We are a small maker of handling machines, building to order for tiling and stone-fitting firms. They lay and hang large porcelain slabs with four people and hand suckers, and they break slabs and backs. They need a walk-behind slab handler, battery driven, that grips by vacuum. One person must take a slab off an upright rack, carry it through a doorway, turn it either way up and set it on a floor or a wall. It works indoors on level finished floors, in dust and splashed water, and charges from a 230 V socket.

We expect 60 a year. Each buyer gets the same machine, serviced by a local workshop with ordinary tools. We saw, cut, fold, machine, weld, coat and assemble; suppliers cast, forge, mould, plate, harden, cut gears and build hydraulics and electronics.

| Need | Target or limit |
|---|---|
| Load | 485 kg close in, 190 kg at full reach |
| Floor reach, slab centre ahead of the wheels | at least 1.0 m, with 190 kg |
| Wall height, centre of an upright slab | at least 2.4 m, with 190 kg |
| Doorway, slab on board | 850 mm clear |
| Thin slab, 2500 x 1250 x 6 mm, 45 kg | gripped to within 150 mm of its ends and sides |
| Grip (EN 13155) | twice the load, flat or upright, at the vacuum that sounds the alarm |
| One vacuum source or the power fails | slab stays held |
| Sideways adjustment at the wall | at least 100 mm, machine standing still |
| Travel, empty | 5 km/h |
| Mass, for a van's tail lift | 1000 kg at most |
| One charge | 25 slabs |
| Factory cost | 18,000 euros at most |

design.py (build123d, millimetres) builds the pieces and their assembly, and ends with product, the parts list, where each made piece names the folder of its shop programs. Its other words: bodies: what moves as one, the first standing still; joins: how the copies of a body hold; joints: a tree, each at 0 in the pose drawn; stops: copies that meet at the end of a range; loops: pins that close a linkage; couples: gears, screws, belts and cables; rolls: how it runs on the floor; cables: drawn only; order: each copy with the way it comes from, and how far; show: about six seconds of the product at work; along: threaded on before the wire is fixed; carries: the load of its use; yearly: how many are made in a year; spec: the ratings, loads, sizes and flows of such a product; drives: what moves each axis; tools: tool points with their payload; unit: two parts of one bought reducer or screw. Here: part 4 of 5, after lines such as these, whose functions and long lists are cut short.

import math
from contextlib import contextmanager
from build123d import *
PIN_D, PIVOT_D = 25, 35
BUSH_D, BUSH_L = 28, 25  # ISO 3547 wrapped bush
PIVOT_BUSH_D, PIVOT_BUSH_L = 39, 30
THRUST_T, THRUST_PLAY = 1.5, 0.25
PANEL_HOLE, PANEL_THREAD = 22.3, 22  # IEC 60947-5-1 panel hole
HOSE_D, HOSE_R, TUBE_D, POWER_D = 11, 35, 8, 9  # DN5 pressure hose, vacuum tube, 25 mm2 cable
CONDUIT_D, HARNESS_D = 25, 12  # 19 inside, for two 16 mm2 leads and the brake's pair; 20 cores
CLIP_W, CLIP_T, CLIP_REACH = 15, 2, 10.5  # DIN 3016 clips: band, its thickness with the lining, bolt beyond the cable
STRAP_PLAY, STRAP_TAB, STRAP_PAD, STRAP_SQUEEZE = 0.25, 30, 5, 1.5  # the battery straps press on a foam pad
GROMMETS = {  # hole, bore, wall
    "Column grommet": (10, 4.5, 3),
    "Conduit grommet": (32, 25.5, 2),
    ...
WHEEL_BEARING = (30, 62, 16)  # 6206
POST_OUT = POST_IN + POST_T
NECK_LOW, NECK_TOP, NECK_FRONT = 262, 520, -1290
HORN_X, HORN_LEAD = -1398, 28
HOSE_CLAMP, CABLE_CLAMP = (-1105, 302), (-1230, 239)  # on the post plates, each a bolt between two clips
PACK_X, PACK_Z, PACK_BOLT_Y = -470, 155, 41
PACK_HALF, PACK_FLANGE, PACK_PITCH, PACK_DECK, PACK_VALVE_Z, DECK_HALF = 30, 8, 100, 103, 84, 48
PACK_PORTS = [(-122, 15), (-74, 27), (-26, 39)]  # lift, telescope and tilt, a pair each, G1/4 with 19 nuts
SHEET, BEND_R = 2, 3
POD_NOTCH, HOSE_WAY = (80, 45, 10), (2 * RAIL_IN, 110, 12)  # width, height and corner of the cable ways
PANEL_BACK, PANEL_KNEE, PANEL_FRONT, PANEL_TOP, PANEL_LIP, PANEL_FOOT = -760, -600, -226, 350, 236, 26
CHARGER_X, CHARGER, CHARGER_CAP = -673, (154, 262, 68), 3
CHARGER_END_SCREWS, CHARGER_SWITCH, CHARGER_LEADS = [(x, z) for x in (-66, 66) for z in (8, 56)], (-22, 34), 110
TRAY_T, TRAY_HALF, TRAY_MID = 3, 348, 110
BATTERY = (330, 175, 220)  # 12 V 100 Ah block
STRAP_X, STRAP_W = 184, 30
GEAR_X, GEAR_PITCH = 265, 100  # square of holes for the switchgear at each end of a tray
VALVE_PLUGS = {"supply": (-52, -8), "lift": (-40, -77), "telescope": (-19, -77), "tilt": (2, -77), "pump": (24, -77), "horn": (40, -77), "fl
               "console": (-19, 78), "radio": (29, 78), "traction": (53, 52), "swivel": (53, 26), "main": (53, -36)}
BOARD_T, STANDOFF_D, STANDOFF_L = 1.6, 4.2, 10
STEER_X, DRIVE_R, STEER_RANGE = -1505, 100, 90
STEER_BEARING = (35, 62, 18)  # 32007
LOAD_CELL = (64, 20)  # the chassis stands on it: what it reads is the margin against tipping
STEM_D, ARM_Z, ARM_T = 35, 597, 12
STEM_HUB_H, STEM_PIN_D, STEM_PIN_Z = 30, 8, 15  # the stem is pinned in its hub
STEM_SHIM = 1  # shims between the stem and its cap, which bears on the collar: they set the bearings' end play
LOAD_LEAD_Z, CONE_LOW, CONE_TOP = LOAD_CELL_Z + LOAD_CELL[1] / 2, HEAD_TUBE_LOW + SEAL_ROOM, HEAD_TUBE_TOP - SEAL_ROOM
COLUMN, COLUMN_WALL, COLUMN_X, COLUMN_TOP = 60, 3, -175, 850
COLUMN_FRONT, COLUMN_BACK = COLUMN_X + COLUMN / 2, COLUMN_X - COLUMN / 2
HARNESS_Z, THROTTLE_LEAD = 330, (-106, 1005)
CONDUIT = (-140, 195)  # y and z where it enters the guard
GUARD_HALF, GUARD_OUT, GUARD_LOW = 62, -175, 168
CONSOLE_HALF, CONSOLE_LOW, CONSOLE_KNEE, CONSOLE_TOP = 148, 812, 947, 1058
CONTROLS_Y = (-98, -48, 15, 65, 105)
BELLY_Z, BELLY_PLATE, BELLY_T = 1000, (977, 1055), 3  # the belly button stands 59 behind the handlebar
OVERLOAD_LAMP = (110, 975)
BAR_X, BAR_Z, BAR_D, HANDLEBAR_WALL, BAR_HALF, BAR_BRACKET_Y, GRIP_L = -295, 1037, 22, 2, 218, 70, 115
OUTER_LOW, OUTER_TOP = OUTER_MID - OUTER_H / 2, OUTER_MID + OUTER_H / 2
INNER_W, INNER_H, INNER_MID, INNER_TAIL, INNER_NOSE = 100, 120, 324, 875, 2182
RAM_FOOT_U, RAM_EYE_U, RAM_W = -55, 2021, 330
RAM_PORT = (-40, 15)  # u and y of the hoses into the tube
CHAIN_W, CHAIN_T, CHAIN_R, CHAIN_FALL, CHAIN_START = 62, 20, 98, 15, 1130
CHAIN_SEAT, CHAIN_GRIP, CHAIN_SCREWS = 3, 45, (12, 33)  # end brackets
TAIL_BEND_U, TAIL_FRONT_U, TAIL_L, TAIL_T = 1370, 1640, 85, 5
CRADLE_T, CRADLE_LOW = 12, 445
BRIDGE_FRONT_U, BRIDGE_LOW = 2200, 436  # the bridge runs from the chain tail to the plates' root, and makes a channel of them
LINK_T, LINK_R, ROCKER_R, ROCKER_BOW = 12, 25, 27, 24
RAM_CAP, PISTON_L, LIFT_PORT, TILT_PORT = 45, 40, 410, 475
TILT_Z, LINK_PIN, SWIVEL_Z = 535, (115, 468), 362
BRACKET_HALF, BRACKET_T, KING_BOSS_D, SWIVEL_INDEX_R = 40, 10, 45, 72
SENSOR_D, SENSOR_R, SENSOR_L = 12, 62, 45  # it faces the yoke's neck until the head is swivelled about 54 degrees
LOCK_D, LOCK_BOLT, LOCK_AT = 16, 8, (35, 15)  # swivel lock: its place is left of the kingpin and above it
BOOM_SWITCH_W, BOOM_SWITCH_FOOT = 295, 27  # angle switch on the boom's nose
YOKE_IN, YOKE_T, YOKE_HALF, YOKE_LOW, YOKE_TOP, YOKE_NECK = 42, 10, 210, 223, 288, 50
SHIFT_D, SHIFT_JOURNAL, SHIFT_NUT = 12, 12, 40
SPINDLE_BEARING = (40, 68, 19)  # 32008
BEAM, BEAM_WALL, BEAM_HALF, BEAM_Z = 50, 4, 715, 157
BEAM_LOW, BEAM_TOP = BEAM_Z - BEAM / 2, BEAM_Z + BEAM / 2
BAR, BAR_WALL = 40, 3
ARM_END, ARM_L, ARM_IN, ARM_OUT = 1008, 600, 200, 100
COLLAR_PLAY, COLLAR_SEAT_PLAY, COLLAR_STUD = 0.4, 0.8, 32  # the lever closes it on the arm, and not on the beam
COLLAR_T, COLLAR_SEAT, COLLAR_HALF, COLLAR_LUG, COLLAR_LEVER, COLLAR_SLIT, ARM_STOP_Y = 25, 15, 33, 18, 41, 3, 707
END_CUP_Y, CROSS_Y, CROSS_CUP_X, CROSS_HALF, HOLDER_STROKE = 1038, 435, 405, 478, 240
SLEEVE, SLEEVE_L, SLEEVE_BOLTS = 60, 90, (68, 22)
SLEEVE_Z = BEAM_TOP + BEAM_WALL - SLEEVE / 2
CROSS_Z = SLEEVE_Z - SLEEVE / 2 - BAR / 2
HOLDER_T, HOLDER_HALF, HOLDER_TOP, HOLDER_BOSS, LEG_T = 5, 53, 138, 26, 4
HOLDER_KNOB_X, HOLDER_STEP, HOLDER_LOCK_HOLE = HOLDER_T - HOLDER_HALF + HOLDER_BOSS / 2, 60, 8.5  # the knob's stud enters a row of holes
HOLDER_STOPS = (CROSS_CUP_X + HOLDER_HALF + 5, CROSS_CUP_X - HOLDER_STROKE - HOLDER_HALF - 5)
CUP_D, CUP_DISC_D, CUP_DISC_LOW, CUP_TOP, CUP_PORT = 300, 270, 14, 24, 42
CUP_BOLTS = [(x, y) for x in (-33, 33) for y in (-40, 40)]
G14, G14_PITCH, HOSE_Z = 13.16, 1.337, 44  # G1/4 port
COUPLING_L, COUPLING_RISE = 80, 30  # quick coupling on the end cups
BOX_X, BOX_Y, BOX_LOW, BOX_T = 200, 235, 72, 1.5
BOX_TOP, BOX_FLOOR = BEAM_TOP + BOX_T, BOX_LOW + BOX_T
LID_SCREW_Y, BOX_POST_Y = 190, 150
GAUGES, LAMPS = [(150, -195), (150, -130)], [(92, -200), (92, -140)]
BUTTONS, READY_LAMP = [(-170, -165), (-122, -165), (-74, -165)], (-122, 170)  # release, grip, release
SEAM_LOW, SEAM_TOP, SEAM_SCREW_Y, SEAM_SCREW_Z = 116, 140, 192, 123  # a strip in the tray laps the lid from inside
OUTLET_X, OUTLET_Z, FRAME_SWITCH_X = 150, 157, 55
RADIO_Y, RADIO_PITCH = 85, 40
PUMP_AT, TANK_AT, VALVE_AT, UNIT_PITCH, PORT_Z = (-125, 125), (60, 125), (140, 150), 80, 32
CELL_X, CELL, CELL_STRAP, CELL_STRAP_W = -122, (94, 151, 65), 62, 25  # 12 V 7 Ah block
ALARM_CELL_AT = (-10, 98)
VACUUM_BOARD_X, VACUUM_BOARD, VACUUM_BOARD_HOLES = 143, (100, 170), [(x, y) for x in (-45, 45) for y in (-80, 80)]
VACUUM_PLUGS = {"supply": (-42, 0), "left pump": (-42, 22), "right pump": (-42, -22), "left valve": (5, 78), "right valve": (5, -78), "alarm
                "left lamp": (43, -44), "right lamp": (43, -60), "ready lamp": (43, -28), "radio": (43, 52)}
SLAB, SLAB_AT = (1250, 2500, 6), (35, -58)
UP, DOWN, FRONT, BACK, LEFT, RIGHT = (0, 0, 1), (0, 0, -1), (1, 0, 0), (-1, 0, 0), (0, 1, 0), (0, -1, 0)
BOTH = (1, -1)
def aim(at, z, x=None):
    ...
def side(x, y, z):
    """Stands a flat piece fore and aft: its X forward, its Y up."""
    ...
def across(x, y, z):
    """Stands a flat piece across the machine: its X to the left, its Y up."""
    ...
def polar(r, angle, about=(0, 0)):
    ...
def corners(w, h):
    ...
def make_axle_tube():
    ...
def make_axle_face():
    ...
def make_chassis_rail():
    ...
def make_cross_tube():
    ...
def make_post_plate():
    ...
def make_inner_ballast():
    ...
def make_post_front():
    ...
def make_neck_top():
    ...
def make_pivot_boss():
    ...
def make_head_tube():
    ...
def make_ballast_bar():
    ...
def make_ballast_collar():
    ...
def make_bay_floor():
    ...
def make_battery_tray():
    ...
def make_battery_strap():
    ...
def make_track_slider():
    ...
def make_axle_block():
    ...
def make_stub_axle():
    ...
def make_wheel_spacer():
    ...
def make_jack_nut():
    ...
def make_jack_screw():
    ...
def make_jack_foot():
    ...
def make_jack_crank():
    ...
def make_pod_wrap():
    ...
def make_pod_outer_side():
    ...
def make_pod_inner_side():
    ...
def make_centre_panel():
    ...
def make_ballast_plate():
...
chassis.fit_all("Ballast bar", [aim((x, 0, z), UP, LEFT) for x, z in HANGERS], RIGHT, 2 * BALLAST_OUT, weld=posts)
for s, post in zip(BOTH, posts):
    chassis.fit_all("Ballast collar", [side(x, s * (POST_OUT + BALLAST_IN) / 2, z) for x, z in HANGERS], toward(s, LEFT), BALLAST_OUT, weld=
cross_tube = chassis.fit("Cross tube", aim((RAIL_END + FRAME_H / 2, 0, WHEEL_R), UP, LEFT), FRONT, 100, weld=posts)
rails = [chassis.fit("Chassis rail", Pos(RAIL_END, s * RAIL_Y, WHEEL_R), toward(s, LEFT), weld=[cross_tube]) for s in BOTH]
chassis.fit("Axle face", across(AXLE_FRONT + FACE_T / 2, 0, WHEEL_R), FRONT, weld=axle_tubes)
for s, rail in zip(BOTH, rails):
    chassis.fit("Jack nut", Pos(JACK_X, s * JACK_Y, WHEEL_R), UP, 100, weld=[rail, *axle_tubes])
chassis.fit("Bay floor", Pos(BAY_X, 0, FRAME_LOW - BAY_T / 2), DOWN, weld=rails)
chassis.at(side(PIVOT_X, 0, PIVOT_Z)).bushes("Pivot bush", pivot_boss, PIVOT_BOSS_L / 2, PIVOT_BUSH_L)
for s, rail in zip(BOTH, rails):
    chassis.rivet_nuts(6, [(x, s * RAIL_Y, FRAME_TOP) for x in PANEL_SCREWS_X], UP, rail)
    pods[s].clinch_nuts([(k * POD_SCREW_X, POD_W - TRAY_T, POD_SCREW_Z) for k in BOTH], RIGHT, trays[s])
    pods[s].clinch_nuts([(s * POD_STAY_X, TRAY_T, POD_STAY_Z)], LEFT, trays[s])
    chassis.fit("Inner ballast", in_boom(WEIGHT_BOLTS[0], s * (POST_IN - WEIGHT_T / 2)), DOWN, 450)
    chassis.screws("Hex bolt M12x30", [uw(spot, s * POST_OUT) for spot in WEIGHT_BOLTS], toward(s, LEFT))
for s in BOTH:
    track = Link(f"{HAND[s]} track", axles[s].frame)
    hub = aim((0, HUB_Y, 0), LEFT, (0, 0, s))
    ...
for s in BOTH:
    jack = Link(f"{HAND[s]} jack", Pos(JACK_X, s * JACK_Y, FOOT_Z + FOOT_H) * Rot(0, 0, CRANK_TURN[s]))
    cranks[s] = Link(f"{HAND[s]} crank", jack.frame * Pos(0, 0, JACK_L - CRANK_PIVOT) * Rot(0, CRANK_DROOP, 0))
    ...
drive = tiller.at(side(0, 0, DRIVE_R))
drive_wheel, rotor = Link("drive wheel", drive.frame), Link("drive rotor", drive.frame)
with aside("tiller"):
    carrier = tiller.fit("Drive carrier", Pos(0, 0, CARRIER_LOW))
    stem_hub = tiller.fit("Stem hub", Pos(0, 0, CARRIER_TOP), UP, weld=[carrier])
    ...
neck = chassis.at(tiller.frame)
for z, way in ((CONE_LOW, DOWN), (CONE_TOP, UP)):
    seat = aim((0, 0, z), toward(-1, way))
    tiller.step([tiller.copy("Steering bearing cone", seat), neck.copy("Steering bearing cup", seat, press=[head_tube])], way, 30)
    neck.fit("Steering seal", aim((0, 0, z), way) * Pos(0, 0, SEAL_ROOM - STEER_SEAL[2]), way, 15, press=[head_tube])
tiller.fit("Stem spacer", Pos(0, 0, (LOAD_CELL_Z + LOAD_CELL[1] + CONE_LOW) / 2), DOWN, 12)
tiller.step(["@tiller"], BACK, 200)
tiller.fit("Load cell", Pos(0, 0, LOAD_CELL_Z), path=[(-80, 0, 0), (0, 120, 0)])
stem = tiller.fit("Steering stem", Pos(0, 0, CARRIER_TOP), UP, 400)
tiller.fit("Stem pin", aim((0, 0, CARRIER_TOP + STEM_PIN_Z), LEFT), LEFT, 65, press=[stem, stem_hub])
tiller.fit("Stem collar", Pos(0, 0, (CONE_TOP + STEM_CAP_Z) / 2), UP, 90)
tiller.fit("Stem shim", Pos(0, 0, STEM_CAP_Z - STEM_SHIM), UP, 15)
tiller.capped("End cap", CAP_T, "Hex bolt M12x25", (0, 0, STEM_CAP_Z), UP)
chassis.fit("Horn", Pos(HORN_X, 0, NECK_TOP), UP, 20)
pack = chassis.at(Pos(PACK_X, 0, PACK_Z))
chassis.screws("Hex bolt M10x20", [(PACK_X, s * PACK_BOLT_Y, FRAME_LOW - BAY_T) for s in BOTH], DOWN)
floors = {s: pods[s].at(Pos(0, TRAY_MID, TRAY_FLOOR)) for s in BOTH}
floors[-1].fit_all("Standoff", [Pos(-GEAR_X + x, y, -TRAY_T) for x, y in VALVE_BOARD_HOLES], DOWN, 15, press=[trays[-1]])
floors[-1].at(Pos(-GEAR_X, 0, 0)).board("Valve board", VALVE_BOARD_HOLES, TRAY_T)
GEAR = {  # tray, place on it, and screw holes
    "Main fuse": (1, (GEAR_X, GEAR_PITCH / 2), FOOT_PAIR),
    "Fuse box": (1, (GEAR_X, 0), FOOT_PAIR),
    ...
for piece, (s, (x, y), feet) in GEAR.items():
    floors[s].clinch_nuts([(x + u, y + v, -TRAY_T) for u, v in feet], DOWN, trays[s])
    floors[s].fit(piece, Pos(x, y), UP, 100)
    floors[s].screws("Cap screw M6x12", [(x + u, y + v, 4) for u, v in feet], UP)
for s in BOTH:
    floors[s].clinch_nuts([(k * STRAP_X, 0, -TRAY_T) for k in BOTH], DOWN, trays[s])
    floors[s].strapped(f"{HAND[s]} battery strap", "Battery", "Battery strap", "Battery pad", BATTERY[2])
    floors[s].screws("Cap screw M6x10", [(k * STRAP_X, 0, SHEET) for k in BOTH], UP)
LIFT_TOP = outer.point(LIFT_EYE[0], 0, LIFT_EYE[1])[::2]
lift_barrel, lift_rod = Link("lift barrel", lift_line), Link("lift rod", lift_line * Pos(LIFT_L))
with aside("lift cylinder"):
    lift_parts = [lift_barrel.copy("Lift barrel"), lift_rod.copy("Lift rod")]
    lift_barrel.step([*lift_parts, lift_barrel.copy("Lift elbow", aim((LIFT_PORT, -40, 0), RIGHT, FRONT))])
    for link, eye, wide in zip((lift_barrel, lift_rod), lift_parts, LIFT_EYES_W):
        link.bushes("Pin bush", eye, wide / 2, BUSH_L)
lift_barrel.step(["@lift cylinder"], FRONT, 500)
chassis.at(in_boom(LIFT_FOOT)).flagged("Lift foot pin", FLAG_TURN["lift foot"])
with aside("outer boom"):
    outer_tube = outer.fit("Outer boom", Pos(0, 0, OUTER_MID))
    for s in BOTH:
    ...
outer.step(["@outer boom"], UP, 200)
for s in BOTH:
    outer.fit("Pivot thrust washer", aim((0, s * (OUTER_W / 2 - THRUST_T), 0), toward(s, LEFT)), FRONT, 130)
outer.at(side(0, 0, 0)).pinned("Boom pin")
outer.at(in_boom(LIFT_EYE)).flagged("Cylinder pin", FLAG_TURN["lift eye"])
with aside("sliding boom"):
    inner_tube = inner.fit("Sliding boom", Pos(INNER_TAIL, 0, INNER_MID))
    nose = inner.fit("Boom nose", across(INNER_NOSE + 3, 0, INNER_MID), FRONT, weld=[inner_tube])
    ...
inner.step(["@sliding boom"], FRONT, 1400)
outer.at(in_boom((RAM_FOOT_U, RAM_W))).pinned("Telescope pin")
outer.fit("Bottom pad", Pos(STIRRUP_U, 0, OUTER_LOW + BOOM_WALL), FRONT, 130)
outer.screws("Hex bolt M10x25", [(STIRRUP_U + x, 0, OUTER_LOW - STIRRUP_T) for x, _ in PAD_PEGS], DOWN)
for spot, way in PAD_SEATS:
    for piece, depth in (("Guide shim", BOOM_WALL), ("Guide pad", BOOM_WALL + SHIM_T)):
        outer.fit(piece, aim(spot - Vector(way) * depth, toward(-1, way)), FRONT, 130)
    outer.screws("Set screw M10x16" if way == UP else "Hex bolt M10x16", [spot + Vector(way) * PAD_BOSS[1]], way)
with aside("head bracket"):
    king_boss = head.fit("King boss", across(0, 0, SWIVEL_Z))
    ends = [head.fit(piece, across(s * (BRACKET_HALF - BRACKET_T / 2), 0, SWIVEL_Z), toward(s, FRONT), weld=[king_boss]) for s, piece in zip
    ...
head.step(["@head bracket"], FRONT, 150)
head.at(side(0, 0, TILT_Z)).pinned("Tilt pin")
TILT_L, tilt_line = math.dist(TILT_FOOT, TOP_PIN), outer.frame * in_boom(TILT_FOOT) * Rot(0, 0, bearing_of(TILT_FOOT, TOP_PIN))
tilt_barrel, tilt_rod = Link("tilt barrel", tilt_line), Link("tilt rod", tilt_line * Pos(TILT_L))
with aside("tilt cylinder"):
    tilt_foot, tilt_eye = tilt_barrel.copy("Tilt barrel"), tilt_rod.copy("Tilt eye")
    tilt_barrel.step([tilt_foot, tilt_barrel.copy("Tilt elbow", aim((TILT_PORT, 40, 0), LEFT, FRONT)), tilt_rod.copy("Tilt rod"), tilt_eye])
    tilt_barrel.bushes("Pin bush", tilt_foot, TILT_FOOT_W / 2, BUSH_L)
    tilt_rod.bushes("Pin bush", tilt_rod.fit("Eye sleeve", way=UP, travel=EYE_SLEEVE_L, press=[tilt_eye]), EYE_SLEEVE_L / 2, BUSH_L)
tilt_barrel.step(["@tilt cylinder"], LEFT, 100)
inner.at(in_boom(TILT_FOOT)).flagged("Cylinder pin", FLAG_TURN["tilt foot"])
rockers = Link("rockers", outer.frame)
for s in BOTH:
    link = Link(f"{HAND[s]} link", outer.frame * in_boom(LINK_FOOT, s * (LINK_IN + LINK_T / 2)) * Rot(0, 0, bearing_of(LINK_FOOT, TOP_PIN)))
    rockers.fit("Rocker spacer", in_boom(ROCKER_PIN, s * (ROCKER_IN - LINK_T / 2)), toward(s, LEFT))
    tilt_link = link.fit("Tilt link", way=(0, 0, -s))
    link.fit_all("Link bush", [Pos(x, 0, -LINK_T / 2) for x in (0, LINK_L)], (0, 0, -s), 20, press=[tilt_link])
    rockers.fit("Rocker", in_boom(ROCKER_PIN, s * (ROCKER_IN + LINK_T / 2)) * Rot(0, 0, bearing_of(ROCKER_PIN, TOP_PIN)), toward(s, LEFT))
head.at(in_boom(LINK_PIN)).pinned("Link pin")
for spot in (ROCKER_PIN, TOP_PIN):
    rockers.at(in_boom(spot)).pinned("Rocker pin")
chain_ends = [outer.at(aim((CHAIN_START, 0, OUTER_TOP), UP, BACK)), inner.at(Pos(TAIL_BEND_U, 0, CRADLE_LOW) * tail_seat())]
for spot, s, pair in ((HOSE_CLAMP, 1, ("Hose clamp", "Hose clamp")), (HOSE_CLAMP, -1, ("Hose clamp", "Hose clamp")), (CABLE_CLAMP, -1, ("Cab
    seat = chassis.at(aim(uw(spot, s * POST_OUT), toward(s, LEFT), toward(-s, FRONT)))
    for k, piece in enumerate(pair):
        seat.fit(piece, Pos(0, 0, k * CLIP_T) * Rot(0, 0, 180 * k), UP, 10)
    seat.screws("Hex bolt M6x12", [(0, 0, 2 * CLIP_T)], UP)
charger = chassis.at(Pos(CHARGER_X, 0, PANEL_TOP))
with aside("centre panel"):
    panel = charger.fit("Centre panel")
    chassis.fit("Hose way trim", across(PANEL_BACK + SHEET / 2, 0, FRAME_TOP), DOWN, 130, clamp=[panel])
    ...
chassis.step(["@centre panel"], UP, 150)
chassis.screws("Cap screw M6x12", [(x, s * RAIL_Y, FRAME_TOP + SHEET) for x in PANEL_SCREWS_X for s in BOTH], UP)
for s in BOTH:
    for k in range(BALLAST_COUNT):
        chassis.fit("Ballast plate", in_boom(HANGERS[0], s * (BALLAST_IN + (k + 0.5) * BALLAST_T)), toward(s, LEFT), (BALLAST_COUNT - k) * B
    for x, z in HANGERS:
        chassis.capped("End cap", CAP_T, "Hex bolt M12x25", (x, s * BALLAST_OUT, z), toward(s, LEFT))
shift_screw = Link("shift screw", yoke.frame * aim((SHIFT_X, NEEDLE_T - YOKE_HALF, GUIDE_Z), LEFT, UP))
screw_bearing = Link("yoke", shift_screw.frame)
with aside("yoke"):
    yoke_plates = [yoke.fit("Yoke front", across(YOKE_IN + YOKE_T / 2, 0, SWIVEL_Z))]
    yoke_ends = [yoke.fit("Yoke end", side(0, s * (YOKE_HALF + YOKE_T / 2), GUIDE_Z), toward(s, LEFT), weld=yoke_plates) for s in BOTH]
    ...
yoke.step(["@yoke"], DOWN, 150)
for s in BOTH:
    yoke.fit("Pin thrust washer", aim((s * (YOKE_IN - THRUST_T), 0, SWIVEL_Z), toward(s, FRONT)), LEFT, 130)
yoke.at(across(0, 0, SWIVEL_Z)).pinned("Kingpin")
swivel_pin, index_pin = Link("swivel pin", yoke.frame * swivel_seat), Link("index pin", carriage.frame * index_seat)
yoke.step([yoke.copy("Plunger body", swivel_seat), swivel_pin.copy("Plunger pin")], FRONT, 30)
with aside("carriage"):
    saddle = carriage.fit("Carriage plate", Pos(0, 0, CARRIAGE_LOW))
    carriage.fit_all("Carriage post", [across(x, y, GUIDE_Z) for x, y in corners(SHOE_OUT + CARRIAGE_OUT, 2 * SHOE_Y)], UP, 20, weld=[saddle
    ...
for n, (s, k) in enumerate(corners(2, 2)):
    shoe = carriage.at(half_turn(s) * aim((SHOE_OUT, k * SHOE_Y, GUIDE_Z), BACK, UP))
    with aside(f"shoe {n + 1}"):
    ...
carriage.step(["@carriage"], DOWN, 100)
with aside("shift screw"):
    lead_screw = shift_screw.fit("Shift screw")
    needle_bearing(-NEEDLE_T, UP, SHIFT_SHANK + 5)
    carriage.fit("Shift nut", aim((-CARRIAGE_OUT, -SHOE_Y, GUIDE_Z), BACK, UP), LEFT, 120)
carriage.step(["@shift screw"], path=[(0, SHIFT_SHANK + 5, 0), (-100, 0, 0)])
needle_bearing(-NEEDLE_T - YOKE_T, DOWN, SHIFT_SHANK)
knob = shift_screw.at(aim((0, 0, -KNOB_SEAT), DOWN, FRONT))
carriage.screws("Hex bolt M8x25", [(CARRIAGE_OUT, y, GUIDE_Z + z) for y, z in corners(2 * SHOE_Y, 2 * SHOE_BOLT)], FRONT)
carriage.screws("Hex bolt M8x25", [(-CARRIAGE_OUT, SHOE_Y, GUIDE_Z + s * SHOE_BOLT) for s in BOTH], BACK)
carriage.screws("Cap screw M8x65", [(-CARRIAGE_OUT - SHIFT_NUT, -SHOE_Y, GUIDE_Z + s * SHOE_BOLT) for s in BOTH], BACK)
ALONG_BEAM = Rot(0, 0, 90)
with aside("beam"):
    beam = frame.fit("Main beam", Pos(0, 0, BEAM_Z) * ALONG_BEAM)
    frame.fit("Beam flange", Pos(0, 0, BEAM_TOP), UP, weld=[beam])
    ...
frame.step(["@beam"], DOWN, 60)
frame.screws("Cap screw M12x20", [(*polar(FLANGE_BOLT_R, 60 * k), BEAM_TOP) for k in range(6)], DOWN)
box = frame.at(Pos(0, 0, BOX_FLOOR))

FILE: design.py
with aside("box tray"):
    box_tray = frame.fit("Box tray", Pos(0, 0, BOX_LOW))
    for s in BOTH:
        seam = frame.at(Pos(0, 0, SEAM_SCREW_Z) * half_turn(s))
        seam.fit("Seam strip", way=UP, travel=30)
        seam.screws("Button screw M4x8", [(BOX_X, k * SEAM_SCREW_Y, 0) for k in BOTH], FRONT)
        seam.screws("Nut M4", [(BOX_X - 2 * BOX_T, k * SEAM_SCREW_Y, 0) for k in BOTH], BACK)
    box.fit_all("Standoff", [Pos(VACUUM_BOARD_X + x, y, -BOX_T) for x, y in VACUUM_BOARD_HOLES], DOWN, 15, press=[box_tray])
    box.at(Pos(VACUUM_BOARD_X, 0, 0)).board("Vacuum board", VACUUM_BOARD_HOLES, BOX_T)
    for piece, (x, y) in (("Vacuum pump", PUMP_AT), ("Vacuum tank", TANK_AT), ("Vacuum valve", VALVE_AT)):
        box.fit_all(piece, [Pos(x, s * y) for s in BOTH], UP, 80)
    box.fit("Alarm battery", Pos(*ALARM_CELL_AT), UP, 80)
    box.screws("Button screw M4x8", [(x, y, -BOX_T) for x, y in UNIT_SCREWS], DOWN)
    box.at(Pos(CELL_X, 0)).strapped("cell strap", "Frame battery", "Cell strap", "Cell pad", CELL[2])
    box.screws("Button screw M4x8", [(CELL_X + s * CELL_STRAP, 0, -BOX_T) for s in BOTH], DOWN)
    box.screws("Nut M4", [(CELL_X + s * CELL_STRAP, 0, BOX_T) for s in BOTH], UP)
    frame.fit_all("Box post", [Pos(0, s * BOX_POST_Y, BEAM_LOW) for s in BOTH], UP)
frame.step(["@box tray"], DOWN, 100)
frame.screws("Cap screw M8x75", [(0, s * BOX_POST_Y, BOX_LOW) for s in BOTH], DOWN)


def cup(link, fitting, swivel=0):
    """A cup under a holder's base, its port toward -Y; gives the middle of its fitting. Its screws are set with thread sealant."""
    name = f"cup {len(PLACES.get('Cup disc', [])) + 1}"
    with aside(name):
        disc = link.fit("Cup disc", Pos(0, 0, CUP_DISC_LOW))
        link.fit("Cup seal", way=DOWN, travel=30, snap=[disc])
    link.step([f"@{name}"], DOWN, 30)
    link.screws("Cap screw M8x14", [(x, y, CUP_TOP + HOLDER_T) for x, y in CUP_BOLTS], UP)
    port = link.at(Pos(0, -CUP_PORT, CUP_TOP) * Rot(0, 0, swivel))
    port.fit(fitting, way=UP, travel=15)
    return port.at(Pos(0, 0, HOSE_Z - CUP_TOP))


CORNER = {1: "front", -1: "rear"}
holders, arms, ports = {}, {}, {}

for s in BOTH:
    cross = frame.at(Pos(0, s * CROSS_Y, 0))
    with aside(f"{HAND[s]} cross arm"):
        cross_bar = cross.fit("Cross bar", Pos(0, 0, CROSS_Z))
        cross_sleeve = cross.fit("Cross sleeve", Pos(0, 0, SLEEVE_Z) * ALONG_BEAM, UP, weld=[cross_bar])
        cross.fit_all("Sleeve pad", [aim((0, k * SLEEVE_BOLTS[0] / 2, SLEEVE_Z - SLEEVE / 2), DOWN, LEFT) for k in BOTH], DOWN, 15, weld=[cross_sleeve])
        cross.rivet_nuts(6, [(k * x, 0, CROSS_Z - BAR / 2) for k in BOTH for x in HOLDER_STOPS], DOWN, cross_bar)
    cross.step([f"@{HAND[s]} cross arm"], toward(s, LEFT), BEAM_HALF - CROSS_Y + SLEEVE_L)
    cross.screws("Hex bolt M8x25", [(x, y, BEAM_LOW - 25) for y, x in corners(*SLEEVE_BOLTS)], DOWN)
    for k in BOTH:
        name = f"{CORNER[k]} {HAND[s]} holder"
        holders[k, s] = holder = Link(name, cross.frame * Pos(k * CROSS_CUP_X, 0) * half_turn(k))
        with aside(name):
            bracket = holder.fit("Cup holder", Pos(0, 0, CUP_TOP))
            holder.fit("Holder pad", Pos(HOLDER_KNOB_X, 0, HOLDER_TOP - 8), UP, weld=[bracket])
            ports[k, s] = cup(holder, "Cup tee" if k > 0 else "Cup elbow", 180 if k + s < 0 else 0)
        holder.step([f"@{name}"], FRONT, 150)
        Link(f"{name} knob", holder.frame).fit("Star knob", Pos(HOLDER_KNOB_X, 0, HOLDER_TOP - 16), UP, 20)
        cross.screws("Cap screw M6x12", [(k * x, 0, CROSS_Z - BAR / 2) for x in HOLDER_STOPS], DOWN)
        cross.fit("Tube plug", aim((k * CROSS_HALF, 0, CROSS_Z), toward(k, FRONT), UP), toward(k, FRONT), 20, press=[cross_bar])
for s in BOTH:
    end = frame.at(half_turn(s))
    arms[s] = arm = Link(f"{HAND[s]} arm", end.frame)
    end.fit(f"{HAND[s].title()} arm collar", side(0, BEAM_HALF - COLLAR_SEAT + COLLAR_T, BEAM_Z), LEFT, 30)
    with aside(f"{HAND[s]} arm"):
        end_arm = arm.fit("End arm", Pos(0, ARM_END, BEAM_Z) * ALONG_BEAM)
        legs = [arm.fit("Cup leg", across(k * (BAR + LEG_T) / 2, ARM_END, CUP_TOP + HOLDER_T), toward(k, FRONT), weld=[end_arm]) for k in BOTH]
        arm.fit("Cup base", Pos(0, END_CUP_Y, CUP_TOP), DOWN, weld=legs)
        arm.fit("Tube plug", aim((0, ARM_END, BEAM_Z), LEFT, UP), LEFT, 20, press=[end_arm])
        ports[0, s] = cup(arm.at(Pos(0, END_CUP_Y, 0) * half_turn(-1)), "Cup coupling", 90 * s)
    arm.step([f"@{HAND[s]} arm"], LEFT, ARM_L)
    end.screws("Hex bolt M6x16", [(0, ARM_STOP_Y, BEAM_Z - COLLAR_HALF)], DOWN)
    lever_y, lever_z = s * (BEAM_HALF - COLLAR_SEAT + COLLAR_T / 2), BEAM_Z + COLLAR_LEVER
    frame.fit("Arm lever", aim((COLLAR_LUG - COLLAR_STUD, lever_y, lever_z), FRONT, (0, 1, -1)), FRONT, 50)
frame.fit("Slab", Pos(*SLAB_AT), DOWN, 50)


# ======== Cables and hoses
def route(link, r, *points):
    """Straight runs on one link, with a bend of radius r at each corner."""
    spots = [Vector(p) for p in points]
    ways = [(b - a).normalized() for a, b in zip(spots, spots[1:])]
    marks = [(spots[0], ways[0])]
    for spot, came, goes in zip(spots[1:], ways, ways[1:]):
        back = r * math.tan(math.radians(came.get_angle(goes)) / 2)
        marks += [(spot - came * back, came), (spot + goes * back, goes)]
    marks.append((spots[-1], ways[-1]))
    return [through for (spot, way), last in zip(marks, [None, *marks]) if not last or (spot - last[0]).length > 1 for through in passing(link, spot, way)]


def passing(link, spot, way):
    return [[link.name, link.point(*spot), link.way(tuple(Vector(way).normalized()))]]


def coil(link, start, end, turns, r, phase=0):
    """A spiral hose about the line from start to end, which begins phase degrees past its top."""
    axis = Vector(end) - Vector(start)
    across_it = axis.cross(Vector(UP)).normalized()
    top, marks = across_it.cross(axis).normalized(), []
    for k in range(round(4 * turns) + 1):
        c, s = polar(r, phase + 90 * k)
        marks += passing(link, Vector(start) + axis * (k / 4 / turns) + top * c + across_it * s, axis / (2 * math.pi * turns) - top * s + across_it * c)
    return marks


def cable(d, finish, *stretches):
    CABLES.append({"d": d, "finish": finish, "through": [through for stretch in stretches for through in stretch]})


def lead(d, finish, link, *points):
    cable(d, finish, route(link, 3.3 * d, *points))


def above(spot, z):
    return spot[0], spot[1], z


def terminal(piece, spot, high):
    s, (x, y), _ = GEAR[piece]
    return floors[s].point(x + spot[0], y + spot[1], high)


def valve_plug(name):
    return floors[-1].point(VALVE_PLUGS[name][0] - GEAR_X, VALVE_PLUGS[name][1], STANDOFF_L - TRAY_T + BOARD_T)


def vacuum_plug(name):
    return VACUUM_BOARD_X + VACUUM_PLUGS[name][0], VACUUM_PLUGS[name][1], BOX_LOW + STANDOFF_L + BOARD_T


CABLES, SHEATH, LIVE, GREY, ORANGE, BLUE = [], "black rubber", "red rubber", "grey rubber", "#f26a1b plastic", "#3f97e0 plastic"
CONDUIT_Y = POST_OUT + CLIP_T + CONDUIT_D / 2  # between post and ballast, each in its clip
TILT_Y, RAM_Y, HARNESS_Y = POST_OUT + CLIP_T + HOSE_D / 2, POST_OUT + 2 * CLIP_T + HOSE_D / 2, POST_OUT + 2 * CLIP_T + HARNESS_D / 2
TILT_RUN, RAM_RUN = [HOSE_CLAMP[1] + s * (HOSE_D / 2 + CLIP_REACH) for s in BOTH]
CONDUIT_RUN, HARNESS_RUN = CABLE_CLAMP[1] + CONDUIT_D / 2 + CLIP_REACH, CABLE_CLAMP[1] - HARNESS_D / 2 - CLIP_REACH

# Pressure hoses, from the valve block
DECK_Z, HOSE_RUN_Z = PACK_Z + PACK_DECK + 10, 305
LIFT_BOW_Z = 340  # the lift hoses bow up under the centre panel, and pay out as the cylinder swings back
(lift_x, lift_y), (ram_x, ram_y), (tilt_x, tilt_y) = [(PACK_X + x, y) for x, y in PACK_PORTS]
CHAIN_LOW = OUTER_TOP + CHAIN_SEAT + CHAIN_T / 2
CHAIN_END = polar(CHAIN_SEAT + CHAIN_T / 2, 90 - CHAIN_FALL, polar(TAIL_L - CHAIN_GRIP, 180 - CHAIN_FALL, (TAIL_BEND_U, CRADLE_LOW)))
CHAIN_CENTRE = (CHAIN_END[0] + (CHAIN_END[1] - CHAIN_LOW) / math.tan(math.radians(CHAIN_FALL)) - CHAIN_R / math.tan(math.radians(CHAIN_FALL / 2)), CHAIN_LOW + CHAIN_R)


def in_chain(y, inward=0):
    """From the energy chain's fixed end round its bend to its moving end. Its 1155 of length bow to R98 with the boom out; drawn in, chain and hoses need 1124 at their least radius of 48."""
    heading = lambda angle: (math.cos(math.radians(angle)), 0, math.sin(math.radians(angle)))
    bend = [through for angle in (270, 205, 140, 90 - CHAIN_FALL) for through in passing(inner, uw(polar(CHAIN_R - inward, angle, CHAIN_CENTRE), y), heading(angle - 90))]
    return passing(outer, (CHAIN_START, y, CHAIN_LOW + inward), BACK) + bend + passing(inner, uw(polar(-inward, 90 - CHAIN_FALL, CHAIN_END), y), heading(-CHAIN_FALL))


for s in BOTH:
    cable(HOSE_D, SHEATH, route(chassis, HOSE_R, (lift_x, s * lift_y, DECK_Z), (lift_x, s * lift_y, LIFT_BOW_Z), (-660, s * lift_y, LIFT_BOW_Z)), passing(chassis, (-745, s * lift_y, 292), (-1, 0, -0.85)),
          passing(lift_barrel, (135, -67, -s * lift_y), LEFT))
    cable(HOSE_D, SHEATH, route(chassis, HOSE_R, (ram_x, s * ram_y, DECK_Z), (ram_x, s * ram_y, HOSE_RUN_Z), (-670, s * ram_y, HOSE_RUN_Z), (-790, s * RAM_Y, RAM_RUN), (-1150, s * RAM_Y, RAM_RUN), (-1195, s * 15, RAM_RUN), (-1195, s * 15, 440)),
          passing(chassis, (-1215, s * 15, 530), (-0.4, 0, 1)), route(outer, HOSE_R, (RAM_PORT[0], s * RAM_PORT[1], OUTER_LOW - 15), (RAM_PORT[0], s * RAM_PORT[1], RAM_W - 56)))
    lane, rise, loop = -88 - 8 * s, 8 * s, 1246 + 6 * s  # side by side in the duct
    cable(HOSE_D, SHEATH, route(chassis, HOSE_R, (tilt_x, s * tilt_y, DECK_Z), (tilt_x, s * tilt_y, HOSE_RUN_Z), (-640, s * tilt_y, HOSE_RUN_Z), (-770, s * TILT_Y, HOSE_RUN_Z), (-900, s * TILT_Y, TILT_RUN), (-1180, s * TILT_Y, TILT_RUN),
                                (-1248 - 8 * s, s * 10, TILT_RUN), (-1248 - 8 * s, s * 10, 450)),
          route(outer, HOSE_R, (-112, lane, 100), (-105, lane, 135), (0, lane, 230), (0, lane, 340), (loop, lane, 340), (loop, lane, 414 + rise / 2), (loop, s * HOSE_D / 2, 414 + rise / 2), (CHAIN_START + 20, s * HOSE_D / 2, CHAIN_LOW + 2)),
          in_chain(s * HOSE_D / 2),
          route(tilt_barrel, HOSE_R, (-32, 22, 8), (-5, 58, 0), (TILT_PORT - 70, 58, 0)) if s < 0 else passing(tilt_barrel, (-34, 6, -14), (0.5, 1, 0)) + passing(tilt_barrel, (30, 43, -14), FRONT))
    cable(CHAIN_T, "#2e2e33 plastic", in_chain(s * (CHAIN_W - CHAIN_T) / 2))  # a side band of the energy chain, without its links

# 24 V power
POST_Z = BATTERY[2] + 9
(plus, link_minus), (link_plus, minus) = [[floors[s].point(x, y, POST_Z) for x, y in BATTERY_POSTS] for s in BOTH]
fuse_out, fuse_in = [terminal("Main fuse", spot, 42) for spot in TWIN_STUDS[::-1]]
main_out, main_in = [terminal("Main contactor", spot, 89) for spot in TWIN_STUDS]
pump_out, pump_in = [terminal("Pump contactor", spot, 89) for spot in TWIN_STUDS]
charger_fused, controls_fused, box_in = [terminal("Fuse box", spot, 42) for spot in FUSE_STUDS]
drive_plus, drive_signal, drive_minus, _, drive_motor, _ = [terminal("Traction controller", spot, 64) for spot in CONTROLLER_STUDS]
MOTOR_END = PACK_X - PACK_HALF - 178
lead(POWER_D, SHEATH, chassis, link_minus, (-752, 205, link_minus[2]), (-752, 190, 229), (-752, 130, 229), (-702, 60, 229), (-702, -60, 229), (-752, -130, 229), (-752, -190, 229), (-752, -205, link_plus[2]), link_plus)  # ahead of the lift hoses' swing
lead(POWER_D, LIVE, chassis, plus, (-375, 225, plus[2]), above(fuse_in, 230), fuse_in)
lead(POWER_D, LIVE, chassis, fuse_out, above(fuse_out, 200), above(main_in, 200), main_in)
lead(POWER_D, LIVE, chassis, main_out, above(main_out, 190), (-365, 163, 190), (-769, 163, 190), above(pump_in, 190), pump_in)
lead(POWER_D, LIVE, chassis, pump_in, above(pump_in, 240), (-774, 180, 240), (-774, 95, 240), (-722, 55, 229), (-722, -55, 229), (-774, -95, 240), (-774, -190, 240), above(drive_plus, 240), drive_plus)
lead(POWER_D, LIVE, chassis, pump_out, above(pump_out, 217), (-790, 170, 217), (-790, 95, 217), (MOTOR_END, 95, 217), (MOTOR_END, 95, PACK_Z), (MOTOR_END, 25, PACK_Z))
lead(POWER_D, SHEATH, chassis, (MOTOR_END, -25, PACK_Z), (MOTOR_END, -95, PACK_Z), (MOTOR_END, -95, 217), (-790, -95, 217), (-790, -290, 217), (-770, -300, 150), drive_minus)
lead(POWER_D, SHEATH, chassis, minus, (-480, -300, minus[2] + 6), above(drive_minus, minus[2] + 6), drive_minus)
lead(5, LIVE, chassis, fuse_out, above(fuse_out, 135), above(box_in, 135), box_in)
for finish, post, y, way in ((LIVE, charger_fused, 4, [(-640, 125, 240), (-370, 130, 226), (-360, 205, 226), above(charger_fused, 180)]),
                             (SHEATH, minus, -4, [(-640, 60, 316), (-640, -125, 275), (-385, -125, 262), (-385, -135, 222), (-385, -190, 222), (-385, -190, minus[2] + 4)])):
    lead(5, finish, chassis, (CHARGER_X, CHARGER_LEADS + y, PANEL_TOP - 12), (CHARGER_X, CHARGER_LEADS + y, 316), *way, post)

# Drive conduit (both leads of the motor, and of its brake) and tiller harness, with their loops for the steering
cable(CONDUIT_D, SHEATH, route(chassis, 55, drive_motor, above(drive_motor, 215), (-806, -185, 237), (-806, -CONDUIT_Y, 237), (-900, -CONDUIT_Y, CONDUIT_RUN), (-1242, -CONDUIT_Y, CONDUIT_RUN)),
      passing(chassis, (-1280, -88, 215), (-0.3, -0.3, -1)), passing(chassis, (-1322, -110, 172), (-1, -0.4, 0)), passing(chassis, (-1368, -130, 235), (-0.1, -0.1, 1)), passing(chassis, (-1385, -140, 315), (-0.4, -0.1, 1)),
      passing(chassis, (-1470, -150, 358), (-1, 0.05, -0.25)), passing(tiller, (-60, -138, 326), (-1, 0, -0.4)), passing(tiller, (-122, CONDUIT[0], 250), DOWN), passing(tiller, (-GUARD_HALF - 6, *CONDUIT), FRONT),
      passing(tiller, (-15, CONDUIT[0] + 12, DRIVE_R + 75), (1, 0.4, -0.9)))
LOOM = (COLUMN_X + 15, -15, COLUMN_TOP + 10)
cable(HARNESS_D, GREY, route(chassis, 38, valve_plug("console"), above(valve_plug("console"), 150), (-345, -240, 218), (-345, -102, 218), (-400, -102, 215), (-460, -85, 204), (-520, -HARNESS_Y - 4, 204), (-690, -HARNESS_Y - 4, 204), (-740, -HARNESS_Y, 217),
                             (-880, -HARNESS_Y, 217), (-960, -HARNESS_Y, HARNESS_RUN), (-1275, -HARNESS_Y, HARNESS_RUN), (-1340, -75, 265), (-1350, -72, 380), (-1440, -72, 385), (-1480, -80, 320)),
      passing(tiller, (-50, -95, 285), BACK), passing(tiller, (-140, -98, 305), (-1, 0.2, 0.5)),
      route(tiller, 38, (COLUMN_X, -55, HARNESS_Z), (COLUMN_X, 12, HARNESS_Z), (COLUMN_X, 12, 500), (*LOOM[:2], 700), LOOM))
for y in CONTROLS_Y:
    lead(4, GREY, tiller, LOOM, above(LOOM, 900), (LOOM[0], y, 975), (COLUMN_X, y, 1000), (COLUMN_X, y, CONSOLE_TOP - 40))
lead(4, GREY, tiller, LOOM, above(LOOM, 945), (COLUMN_X, 0, BELLY_Z), (BELLY_X - BELLY_T + 30, 0, BELLY_Z))
lead(4, GREY, tiller, LOOM, above(LOOM, 890), (LOOM[0] + 3, OVERLOAD_LAMP[0] - 30, 935), (LOOM[0] + 3, *OVERLOAD_LAMP), (COLUMN_BACK - SHEET + 30, *OVERLOAD_LAMP))
lead(4, GREY, tiller, (-LOAD_CELL[0] / 2 - 8, 0, LOAD_LEAD_Z), (COLUMN_X - 15, 0, LOAD_LEAD_Z), (COLUMN_X - 15, 0, 800), LOOM)
lead(4, SHEATH, tiller, (BAR_X + 12, THROTTLE_LEAD[0], BAR_Z - 12), (BAR_X + 35, *THROTTLE_LEAD), (COLUMN_BACK + 16, *THROTTLE_LEAD), (COLUMN_BACK + 16, -90, 950), LOOM)


# Control leads, from the valve board
def from_board(d, finish, plug, *points):
    lead(d, finish, chassis, valve_plug(plug), above(valve_plug(plug), 125), *points)


from_board(5, LIVE, "supply", (-322, -190, 246), (-322, 180, 246), above(controls_fused, 220), controls_fused)
from_board(5, SHEATH, "supply", (-370, -240, 200), (-385, -215, minus[2] + 4), minus)
for k, plug in enumerate(("lift", "telescope", "tilt")):
    x, y, z = PACK_X + PACK_PORTS[k][0], -135 + 8 * k, PACK_Z + PACK_VALVE_Z
    from_board(5, GREY, plug, (-358, -190, 246 - 6 * k), (-358, y, 246 - 6 * k), (-440, y, 277), (x, y, 277), (x, y, z + 18))
from_board(5, GREY, "flow", (-370, -190, 246), (-370, 84, 246), (-440, 84, 277), (ram_x, 84, 277), (ram_x, 84, PACK_Z + PACK_VALVE_Z + 18))
from_board(5, GREY, "main", (-334, -190, 240), (-334, 170, 240), (-302, 172, 110), (-302, 188, 110))
from_board(5, GREY, "pump", (-346, -190, 246), (-346, 163, 246), (-400, 163, 205), (-790, 163, 205), (-832, 165, 110), (-832, 188, 110))
from_board(6, GREY, "radio", (-380, -190, 234), (-380, 195, 234), (-380, 357, 200), (-760, 357, 200), (-760, 310, 85), (-792, 310, 85))
from_board(6, GREY, "traction", (-385, -290, 180), (-385, -357, 180), (-760, -357, 180), above(drive_signal, 180), drive_signal)
from_board(4, SHEATH, "horn", (-340, -190, 230), (-340, 104, 230), (-640, 104, 230), (-740, 80, 256), (-1150, 70, 268), (-1190, 64, 279), (-1225, 0, 279), (-1300, 0, 279), (HORN_X + HORN_LEAD, 0, 295), (HORN_X + HORN_LEAD, 0, NECK_TOP))
SENSOR_END, SENSOR_Z = SENSOR_L - BRACKET_HALF, SWIVEL_Z - SENSOR_R
cable(4, GREY,  # the swivel switch's lead goes with the tilt hoses, and has a loop under the tilt pin
      route(chassis, 14, valve_plug("swivel"), above(valve_plug("swivel"), 125), (-325, -190, 224), (-325, -105, 224), (-420, -70, 270), (-700, -70, 290), (-800, -78, 302), (-1170, -78, 302), (-1240, -22, 302), (-1255, -22, 340), (-1255, -22, 450)),
      route(outer, HOSE_R, (-121, -88, 102), (-114, -88, 140), (-9, -88, 234), (-9, -88, 349), (1226, -88, 349), (1226, -88, 426), (1226, 0, 426), (CHAIN_START + 20, 0, CHAIN_LOW + 8)),
      in_chain(0, 5), route(inner, 14, (TAIL_BEND_U + 5, -5, CRADLE_LOW + 14), (TAIL_BEND_U + 60, -28, CRADLE_LOW + 8), (BRIDGE_FRONT_U + 15, -28, CRADLE_LOW + 8), (2260, -15, 395), (2272, -15, 300), (2285, -15, 262)),
      route(head, 14, (-22, -15, 425), (-5, -15, 420), (0, -15, 470), (20, -30, 470), (20, -32, SENSOR_Z + 10), (20, 0, SENSOR_Z), (SENSOR_END, 0, SENSOR_Z)))
LOCK_Y, LOCK_Z = LOCK_AT[0], SWIVEL_Z + LOCK_AT[1]
lead(4, GREY, inner, (INNER_NOSE + 26, -15, BOOM_SWITCH_W), (2272, -15, BOOM_SWITCH_W))  # the boom switch and the swivel lock join that lead
lead(4, GREY, head, (SENSOR_END, LOCK_Y, LOCK_Z), (20, LOCK_Y, LOCK_Z), (20, LOCK_Y, LOCK_Z + 28), (20, -31, LOCK_Z + 28))

# Vacuum box: circuit A is orange, circuit B is blue
PORT_LEVEL, CELL_TOP = BOX_FLOOR + PORT_Z, BOX_FLOOR + CELL[2] + 3
SWITCH_BACK = (FRAME_SWITCH_X, 25 - BOX_Y, OUTLET_Z)


def from_vacuum_board(finish, plug, z, *points):
    lead(4, finish, frame, vacuum_plug(plug), above(vacuum_plug(plug), z), *points)


lead(4, LIVE, frame, (CELL_X + 25, 62, CELL_TOP), (-58, 40, CELL_TOP), (-50, 8, 98), (50, 8, 98), (FRAME_SWITCH_X, -10, OUTLET_Z), SWITCH_BACK)
from_vacuum_board(LIVE, "supply", 145, (FRAME_SWITCH_X + 10, -150, OUTLET_Z - 5), SWITCH_BACK)
from_vacuum_board(SHEATH, "supply", 104, (-62, 0, 104), (-62, 0, 152), (CELL_X - 25, 30, 152), (CELL_X - 25, 62, CELL_TOP))
for finish, s in ((LIVE, 1), (SHEATH, -1)):
    x, y = FRAME_SWITCH_X + 4 * s, 66 - 4 * s
    lead(4, finish, frame, (CELL_X + s * 25, 62, CELL_TOP), (CELL_X + s * 25 + 20, y, CELL_TOP + 12), (-60, y, CELL_TOP + 12), (-40, y, 122), (22, y, 122), (32, y + 20, OUTLET_Z), (x, 150, OUTLET_Z), (x, BOX_Y - 25, OUTLET_Z))
from_vacuum_board(GREY, "radio", 125, (186, RADIO_Y - 20, 125), (186, RADIO_Y - 20, OUTLET_Z - 16))
from_vacuum_board(GREY, "alarm battery", 108, (96, 20, 108), (20, 20, 108), (ALARM_CELL_AT[0], 30, 84), (ALARM_CELL_AT[0], ALARM_CELL_AT[1] - 35, 84))
from_vacuum_board(GREY, "ready lamp", 112, (100, -12, 112), (-42, -12, 112), (-42, 200, 112), (READY_LAMP[0], 200, 125), above(READY_LAMP, 135), above(READY_LAMP, BOX_TOP - 30))
for x, y in BUTTONS:
    from_vacuum_board(GREY, "buttons", 100, (98, -18, 100), (-36, -18, 100), (-36, -200, 100), (x, -200, 120), (x, y, 135), (x, y, BOX_TOP - 25))
for s, finish, lamp in zip(BOTH, (BLUE, ORANGE), LAMPS[::-1]):
    x, y = VALVE_AT[0], s * VALVE_AT[1]
    from_vacuum_board(GREY, f"{HAND[s]} pump", 106, (-58, s * 22, 106), (-58, s * 86, 106), (-150, s * 86, 106), (-165, s * (PUMP_AT[1] - 22), 106))
    from_vacuum_board(GREY, f"{HAND[s]} valve", 128, (170, s * 80, 132), (170, y, 132), (x + 7, y, 132))
    from_vacuum_board(GREY, f"{HAND[s]} lamp", 138, (105, -70, 138), (105, lamp[1] + 40, 138), above(lamp, 138), above(lamp, BOX_TOP - 30))
    lead(TUBE_D, finish, frame, (PUMP_AT[0] + 78, s * PUMP_AT[1], PORT_LEVEL), (TANK_AT[0] - 34, s * TANK_AT[1], PORT_LEVEL))
    lead(TUBE_D, finish, frame, (TANK_AT[0] + 34, s * TANK_AT[1], PORT_LEVEL), (x - 22, s * TANK_AT[1], PORT_LEVEL))
    gauge = GAUGES[s > 0]
    lead(4, finish, frame, (x + 16, s * 118, BOX_FLOOR + 46), (x + 16, s * 118, 152), (gauge[0] + 6, gauge[1] + 25, 152), above(gauge, 152), above(gauge, BOX_TOP - 14))


# Spiral hoses to the cups
def to_cup(k, s, way=RIGHT, leaving=False):
    return passing(ports[k, s], toward(16 if k else COUPLING_L - 6, way), way if leaving else toward(-1, way))


for s, finish in zip(BOTH, (BLUE, ORANGE)):
    x, low = VALVE_AT[0], 122 - 5 * s
    front = route(frame, 25, (OUTLET_X, s * 195, BOX_FLOOR + 46), (OUTLET_X, s * 195, OUTLET_Z), (OUTLET_X, s * (BOX_Y + 16), OUTLET_Z))
    rear = route(frame, 25, (x, s * 95, 112), (x, s * 10, low), (-48 - 6 * s, s * 10, low), (-52 - 6 * s, -s * 70, 166), (-146, -s * 110, 166), (-146, -s * 185, 160), (-OUTLET_X, -s * 205, OUTLET_Z), (-OUTLET_X, -s * (BOX_Y + 16), OUTLET_Z))
    under_beam = coil(frame, (110, s * 545, 65), (-110, s * 545, 65), 5.5, 22, 90 + 90 * s)  # from the front cup of a cross bar to its rear one
    if s > 0:
        cable(TUBE_D, finish, front, coil(frame, (205, 305, 142), (370, 305, 85), 3.75, 27, 225), to_cup(1, s))
        cable(TUBE_D, finish, to_cup(1, s, LEFT, True), passing(ports[1, s], (0, 107, 4), LEFT), under_beam, to_cup(-1, s))
    else:
        cable(TUBE_D, finish, front, coil(frame, (165, -298, 118), (355, -320, 78), 3, 27, 90), to_cup(1, s, LEFT))
        cable(TUBE_D, finish, to_cup(1, s, RIGHT, True), under_beam, passing(ports[-1, s], (0, -107, 4), LEFT), to_cup(-1, s))
    cable(TUBE_D, finish, rear, passing(frame, (-75, -s * CROSS_Y, 150), toward(-s, LEFT)), coil(frame, (-130, -s * 620, 130), (-130, -s * 960, 130), 4.5, 25, 90 - 90 * s), to_cup(0, -s, COUPLING_WAY))  # to the far end cup


def copies(piece, shape):
    return [place * shape for place in PLACES[piece]]


if __name__ == "__main__":
    assembly = Compound(children=[
        *copies("Post front", make_post_front()),  # Post front
        *copies("Post plate", make_post_plate()),  # Post plate
        *copies("Pivot boss", make_pivot_boss()),  # Pivot boss

        *copies("Head tube", make_head_tube()),  # Head tube
        *copies("Neck top", make_neck_top()),  # Neck top
        *copies("Ballast bar", make_ballast_bar()),  # Ballast bar
        *copies("Ballast collar", make_ballast_collar()),  # Ballast collar
        *copies("Cross tube", make_cross_tube()),  # Cross tube
        *copies("Chassis rail", make_chassis_rail()),  # Chassis rail
        *copies("Axle tube", make_axle_tube()),  # Axle tube
        *copies("Axle face", make_axle_face()),  # Axle face
        *copies("Jack nut", make_jack_nut()),  # Jack nut
        *copies("Bay floor", make_bay_floor()),  # Bay floor
        *copies("Battery tray", make_battery_tray()),  # Battery tray
        *copies("Pivot bush", make_ring(PIVOT_D, PIVOT_BUSH_D, PIVOT_BUSH_L)),  # Pivot bush
        *copies("Rivet nut M6", make_rivet_nut(6)),  # Rivet nut M6
        *copies("Clinch nut", make_clinch_nut()),  # Clinch nut
        *copies("Inner ballast", make_inner_ballast()),  # Inner ballast
        *copies("Track slider", make_track_slider()),  # Track slider
        *copies("Axle block", make_axle_block()),  # Axle block
        *copies("Stub axle", make_stub_axle()),  # Stub axle
        *copies("Wheel core", make_wheel_core()),  # Wheel core
        *copies("Wheel tread", make_wheel_tread()),  # Wheel tread
        *copies("Wheel bearing inner", make_ball_ring(WHEEL_BEARING, False)),  # Wheel bearing inner
        *copies("Wheel bearing outer", make_ball_ring(WHEEL_BEARING, True)),  # Wheel bearing outer
        *copies("Wheel spacer", make_wheel_spacer()),  # Wheel spacer
        *copies("End washer", make_end_washer()),  # End washer
        *copies("Washer M8", make_ring(8.4, 16, 1.6)),  # Washer M8
        *copies("Track lever", make_clamp_lever(10, 20)),  # Track lever
        *copies("Jack screw", make_jack_screw()),  # Jack screw
        *copies("Jack crank", make_jack_crank()),  # Jack crank
        *copies("Lock nut M8", make_prevailing_nut()),  # Lock nut M8
        *copies("Jack foot", make_jack_foot()),  # Jack foot
        *copies("Shoulder screw", make_shoulder_screw()),  # Shoulder screw
        *copies("Crank grip", make_crank_grip()),  # Crank grip
        *copies("Drive carrier", make_drive_carrier()),  # Drive carrier
        *copies("Stem hub", make_stem_hub()),  # Stem hub
        *copies("Motor guard", make_motor_guard()),  # Motor guard
        *copies("Tiller column", make_tiller_column()),  # Tiller column
        *copies("Tiller arm", make_tiller_arm()),  # Tiller arm
        *copies("Tiller gusset", make_tiller_gusset()),  # Tiller gusset
        *copies("Tiller cowl", make_tiller_cowl()),  # Tiller cowl
        *copies("Console back", make_console_back()),  # Console back
        *copies("Console post", make_console_post()),  # Console post
        *copies("Console side", make_console_side()),  # Console side
        *copies("Console top", make_console_top()),  # Console top
        *copies("Bar bracket", make_bar_bracket()),  # Bar bracket
        *copies("Handlebar", make_handlebar()),  # Handlebar
        *copies("Belly plate", make_belly_plate()),  # Belly plate
        *copies("Grip", make_grip()),  # Grip
        *copies("Throttle grip", make_grip()),  # Throttle grip
        *copies("Conduit grommet", make_grommet(*GROMMETS["Conduit grommet"])),  # Conduit grommet
        *copies("Harness grommet", make_grommet(*GROMMETS["Harness grommet"])),  # Harness grommet
        *copies("Column grommet", make_grommet(*GROMMETS["Column grommet"])),  # Column grommet
        *copies("Lead grommet", make_grommet(*GROMMETS["Lead grommet"])),  # Lead grommet
        *copies("Stop button", make_stop_button()),  # Stop button
        *copies("Panel nut", make_ring(PANEL_THREAD, 28, 5)),  # Panel nut
        *copies("Horn button", make_horn_button()),  # Horn button
        *copies("Joystick", make_joystick()),  # Joystick
        *copies("Selector", make_selector()),  # Selector
        *copies("Key switch", make_key_switch()),  # Key switch
        *copies("Overload lamp", make_warning_lamp()),  # Overload lamp
        *copies("Ramp plate", make_ramp_plate()),  # Ramp plate
        *copies("Belly button", make_belly_button()),  # Belly button
        *copies("Console front", make_console_front()),  # Console front
        *copies("Drive case", make_drive_case()),  # Drive case
        *copies("Drive motor", make_drive_motor()),  # Drive motor
        *copies("Drive brake", make_drive_brake()),  # Drive brake
        *copies("Brake lever", make_brake_lever()),  # Brake lever
        *copies("Drive rotor", make_drive_rotor()),  # Drive rotor
        *copies("Drive hub", make_drive_hub()),  # Drive hub
        *copies("Drive tyre", make_drive_tyre()),  # Drive tyre
        *copies("Hub bearing inner", make_ball_ring(DRIVE_BEARING, False)),  # Hub bearing inner
        *copies("Hub bearing outer", make_ball_ring(DRIVE_BEARING, True)),  # Hub bearing outer
        *copies("Motor bearing inner", make_ball_ring(MOTOR_BEARING, False)),  # Motor bearing inner
        *copies("Motor bearing outer", make_ball_ring(MOTOR_BEARING, True)),  # Motor bearing outer
        *copies("Steering bearing cone", make_taper_ring(STEER_BEARING, False)),  # Steering bearing cone
        *copies("Steering bearing cup", make_taper_ring(STEER_BEARING, True)),  # Steering bearing cup
        *copies("Steering seal", make_lip_seal()),  # Steering seal
        *copies("Housing nipple", make_grease_nipple()),  # Housing nipple
        *copies("Stem spacer", make_stem_spacer()),  # Stem spacer
        *copies("Load cell", make_load_cell()),  # Load cell
        *copies("Stem collar", make_stem_collar()),  # Stem collar
        *copies("Steering stem", make_steering_stem()),  # Steering stem
        *copies("Stem pin", make_spring_pin(STEM_PIN_D, 60)),  # Stem pin
        *copies("Stem shim", make_ring(25, STEM_D, STEM_SHIM)),  # Stem shim
        *copies("End cap", make_end_cap()),  # End cap
        *copies("Horn", make_horn()),  # Horn
        *copies("Pack manifold", make_pack_manifold()),  # Pack manifold
        *copies("Pack motor", make_pack_motor()),  # Pack motor
        *copies("Pack tank", make_pack_tank()),  # Pack tank
        *copies("Pack valve", make_pack_valve(2)),  # Pack valve
        *copies("Flow valve", make_pack_valve(1)),  # Flow valve
        *copies("Standoff", make_ring(3, STANDOFF_D, STANDOFF_L)),  # Standoff
        *copies("Valve board", make_valve_board()),  # Valve board
        *copies("Main fuse", make_main_fuse()),  # Main fuse
        *copies("Fuse box", make_fuse_box()),  # Fuse box
        *copies("Main contactor", make_contactor()),  # Main contactor
        *copies("Pump contactor", make_contactor()),  # Pump contactor
        *copies("Radio receiver", make_radio_receiver()),  # Radio receiver
        *copies("Traction controller", make_traction_controller()),  # Traction controller
        *copies("Battery", make_battery()),  # Battery
        *copies("Battery strap", make_battery_strap()),  # Battery strap
        *copies("Battery pad", make_strip(BATTERY[0] - 30, STRAP_W, STRAP_PAD)),  # Battery pad
        *copies("Lift barrel", make_lift_barrel()),  # Lift barrel
        *copies("Lift elbow", make_port_elbow()),  # Lift elbow
        *copies("Lift rod", make_lift_rod()),  # Lift rod
        *copies("Lift foot pin", make_lift_foot_pin()),  # Lift foot pin
        *copies("Pin flag", make_pin_flag()),  # Pin flag
        *copies("Outer boom", make_outer_boom()),  # Outer boom
        *copies("Lift lug", make_lift_lug()),  # Lift lug
        *copies("Boom tail", make_boom_tail()),  # Boom tail
        *copies("Boom ear", make_boom_ear()),  # Boom ear
        *copies("Mouth stirrup", make_mouth_stirrup()),  # Mouth stirrup
        *copies("Pad boss", make_pad_boss()),  # Pad boss
        *copies("Hose duct", make_hose_duct()),  # Hose duct
        *copies("Hose grommet", make_grommet(*GROMMETS["Hose grommet"])),  # Hose grommet
        *copies("Pivot thrust washer", make_ring(36, 60, THRUST_T)),  # Pivot thrust washer
        *copies("Boom pin", make_boom_pin()),  # Boom pin
        *copies("Cylinder pin", make_cylinder_pin()),  # Cylinder pin
        *copies("Sliding boom", make_sliding_boom()),  # Sliding boom
        *copies("Boom nose", make_boom_nose()),  # Boom nose
        *copies("Boom switch", make_boom_switch()),  # Boom switch
        *copies("Cradle plate", make_cradle_plate()),  # Cradle plate
        *copies("Rocker boss", make_rocker_boss()),  # Rocker boss
        *copies("Tip boss", make_tip_boss()),  # Tip boss
        *copies("Cradle bridge", make_cradle_bridge()),  # Cradle bridge
        *copies("Chain tail", make_chain_tail()),  # Chain tail
        *copies("Pad button", make_pad_button()),  # Pad button
        *copies("Pin bush", make_ring(PIN_D, BUSH_D, BUSH_L)),  # Pin bush
        *copies("Telescope barrel", make_telescope_barrel()),  # Telescope barrel
        *copies("Telescope rod", make_telescope_rod()),  # Telescope rod
        *copies("Flush pin", make_flush_pin()),  # Flush pin
        *copies("Guide shim", make_guide_shim()),  # Guide shim
        *copies("Guide pad", make_guide_pad()),  # Guide pad
        *copies("Top shim", make_top_shim()),  # Top shim
        *copies("Top pad", make_top_pad()),  # Top pad
        *copies("Bottom pad", make_bottom_pad()),  # Bottom pad
        *copies("Telescope pin", make_telescope_pin()),  # Telescope pin
        *copies("King boss", make_king_boss()),  # King boss
        *copies("Index plate", make_index_plate()),  # Index plate
        *copies("Bracket back", make_bracket_back()),  # Bracket back
        *copies("Head cheek", make_head_cheek()),  # Head cheek
        *copies("Link tube", make_link_tube()),  # Link tube
        *copies("Swivel switch", make_swivel_switch()),  # Swivel switch
        *copies("Swivel lock", make_swivel_lock()),  # Swivel lock
        *copies("Switch nut", make_nut(SENSOR_D, 17, 4)),  # Switch nut
        *copies("Tilt pin", make_tilt_pin()),  # Tilt pin
        *copies("Tilt barrel", make_tilt_barrel()),  # Tilt barrel
        *copies("Tilt elbow", make_port_elbow()),  # Tilt elbow
        *copies("Tilt rod", make_tilt_rod()),  # Tilt rod
        *copies("Tilt eye", make_tilt_eye()),  # Tilt eye
        *copies("Eye sleeve", make_eye_sleeve()),  # Eye sleeve
        *copies("Rocker spacer", make_rocker_spacer()),  # Rocker spacer
        *copies("Tilt link", make_tilt_link()),  # Tilt link
        *copies("Link bush", make_ring(PIN_D, BUSH_D, LINK_T)),  # Link bush
        *copies("Rocker", make_rocker()),  # Rocker
        *copies("Link pin", make_link_pin()),  # Link pin
        *copies("Rocker pin", make_rocker_pin()),  # Rocker pin
        *copies("Chain bracket", make_chain_bracket()),  # Chain bracket
        *copies("Hose clamp", make_pipe_clip(HOSE_D)),  # Hose clamp
        *copies("Cable clamp", make_pipe_clip(CONDUIT_D)),  # Cable clamp
        *copies("Harness clamp", make_pipe_clip(HARNESS_D)),  # Harness clamp
        *copies("Centre panel", make_centre_panel()),  # Centre panel
        *copies("Hose way trim", make_edge_trim(HOSE_WAY, SHEET + BEND_R + 2)),  # Hose way trim
        *copies("Charger case", make_charger_case()),  # Charger case
        *copies("Charger end", make_charger_end()),  # Charger end
        *copies("Charger inlet", make_charger_inlet()),  # Charger inlet
        *copies("Charger switch", make_charger_switch()),  # Charger switch
        *copies("Pod wrap", make_pod_wrap()),  # Pod wrap
        *copies("Pod outer side", make_pod_outer_side()),  # Pod outer side
        *copies("Pod inner side", make_pod_inner_side()),  # Pod inner side
        *copies("Notch trim", make_edge_trim(POD_NOTCH, 0)),  # Notch trim
        *copies("Handle", make_handle()),  # Handle
        *copies("Nut M6", make_nut(6, 10, 5.2)),  # Nut M6
        *copies("Ballast plate", make_ballast_plate()),  # Ballast plate
        *copies("Yoke front", make_yoke_front()),  # Yoke front
        *copies("Yoke end", make_yoke_end()),  # Yoke end
        *copies("Yoke back", make_yoke_back()),  # Yoke back
        *copies("Guide rail", make_guide_rail()),  # Guide rail
        *copies("Screw bush", make_ring(SHIFT_JOURNAL, SHIFT_JOURNAL + 2, YOKE_T)),  # Screw bush
        *copies("Pin thrust washer", make_ring(26, 44, THRUST_T)),  # Pin thrust washer
        *copies("Kingpin", make_kingpin()),  # Kingpin
        *copies("Plunger body", make_plunger_body()),  # Plunger body
        *copies("Plunger pin", make_plunger_pin()),  # Plunger pin
        *copies("Carriage plate", make_carriage_plate()),  # Carriage plate
        *copies("Carriage post", make_carriage_post()),  # Carriage post
        *copies("Rotation hub", make_rotation_hub()),  # Rotation hub
        *copies("Spindle bearing cone", make_taper_ring(SPINDLE_BEARING, False)),  # Spindle bearing cone
        *copies("Spindle bearing cup", make_taper_ring(SPINDLE_BEARING, True)),  # Spindle bearing cup
        *copies("Bearing shield", make_bearing_shield()),  # Bearing shield
        *copies("Spindle", make_spindle()),  # Spindle
        *copies("Index disc", make_index_disc()),  # Index disc
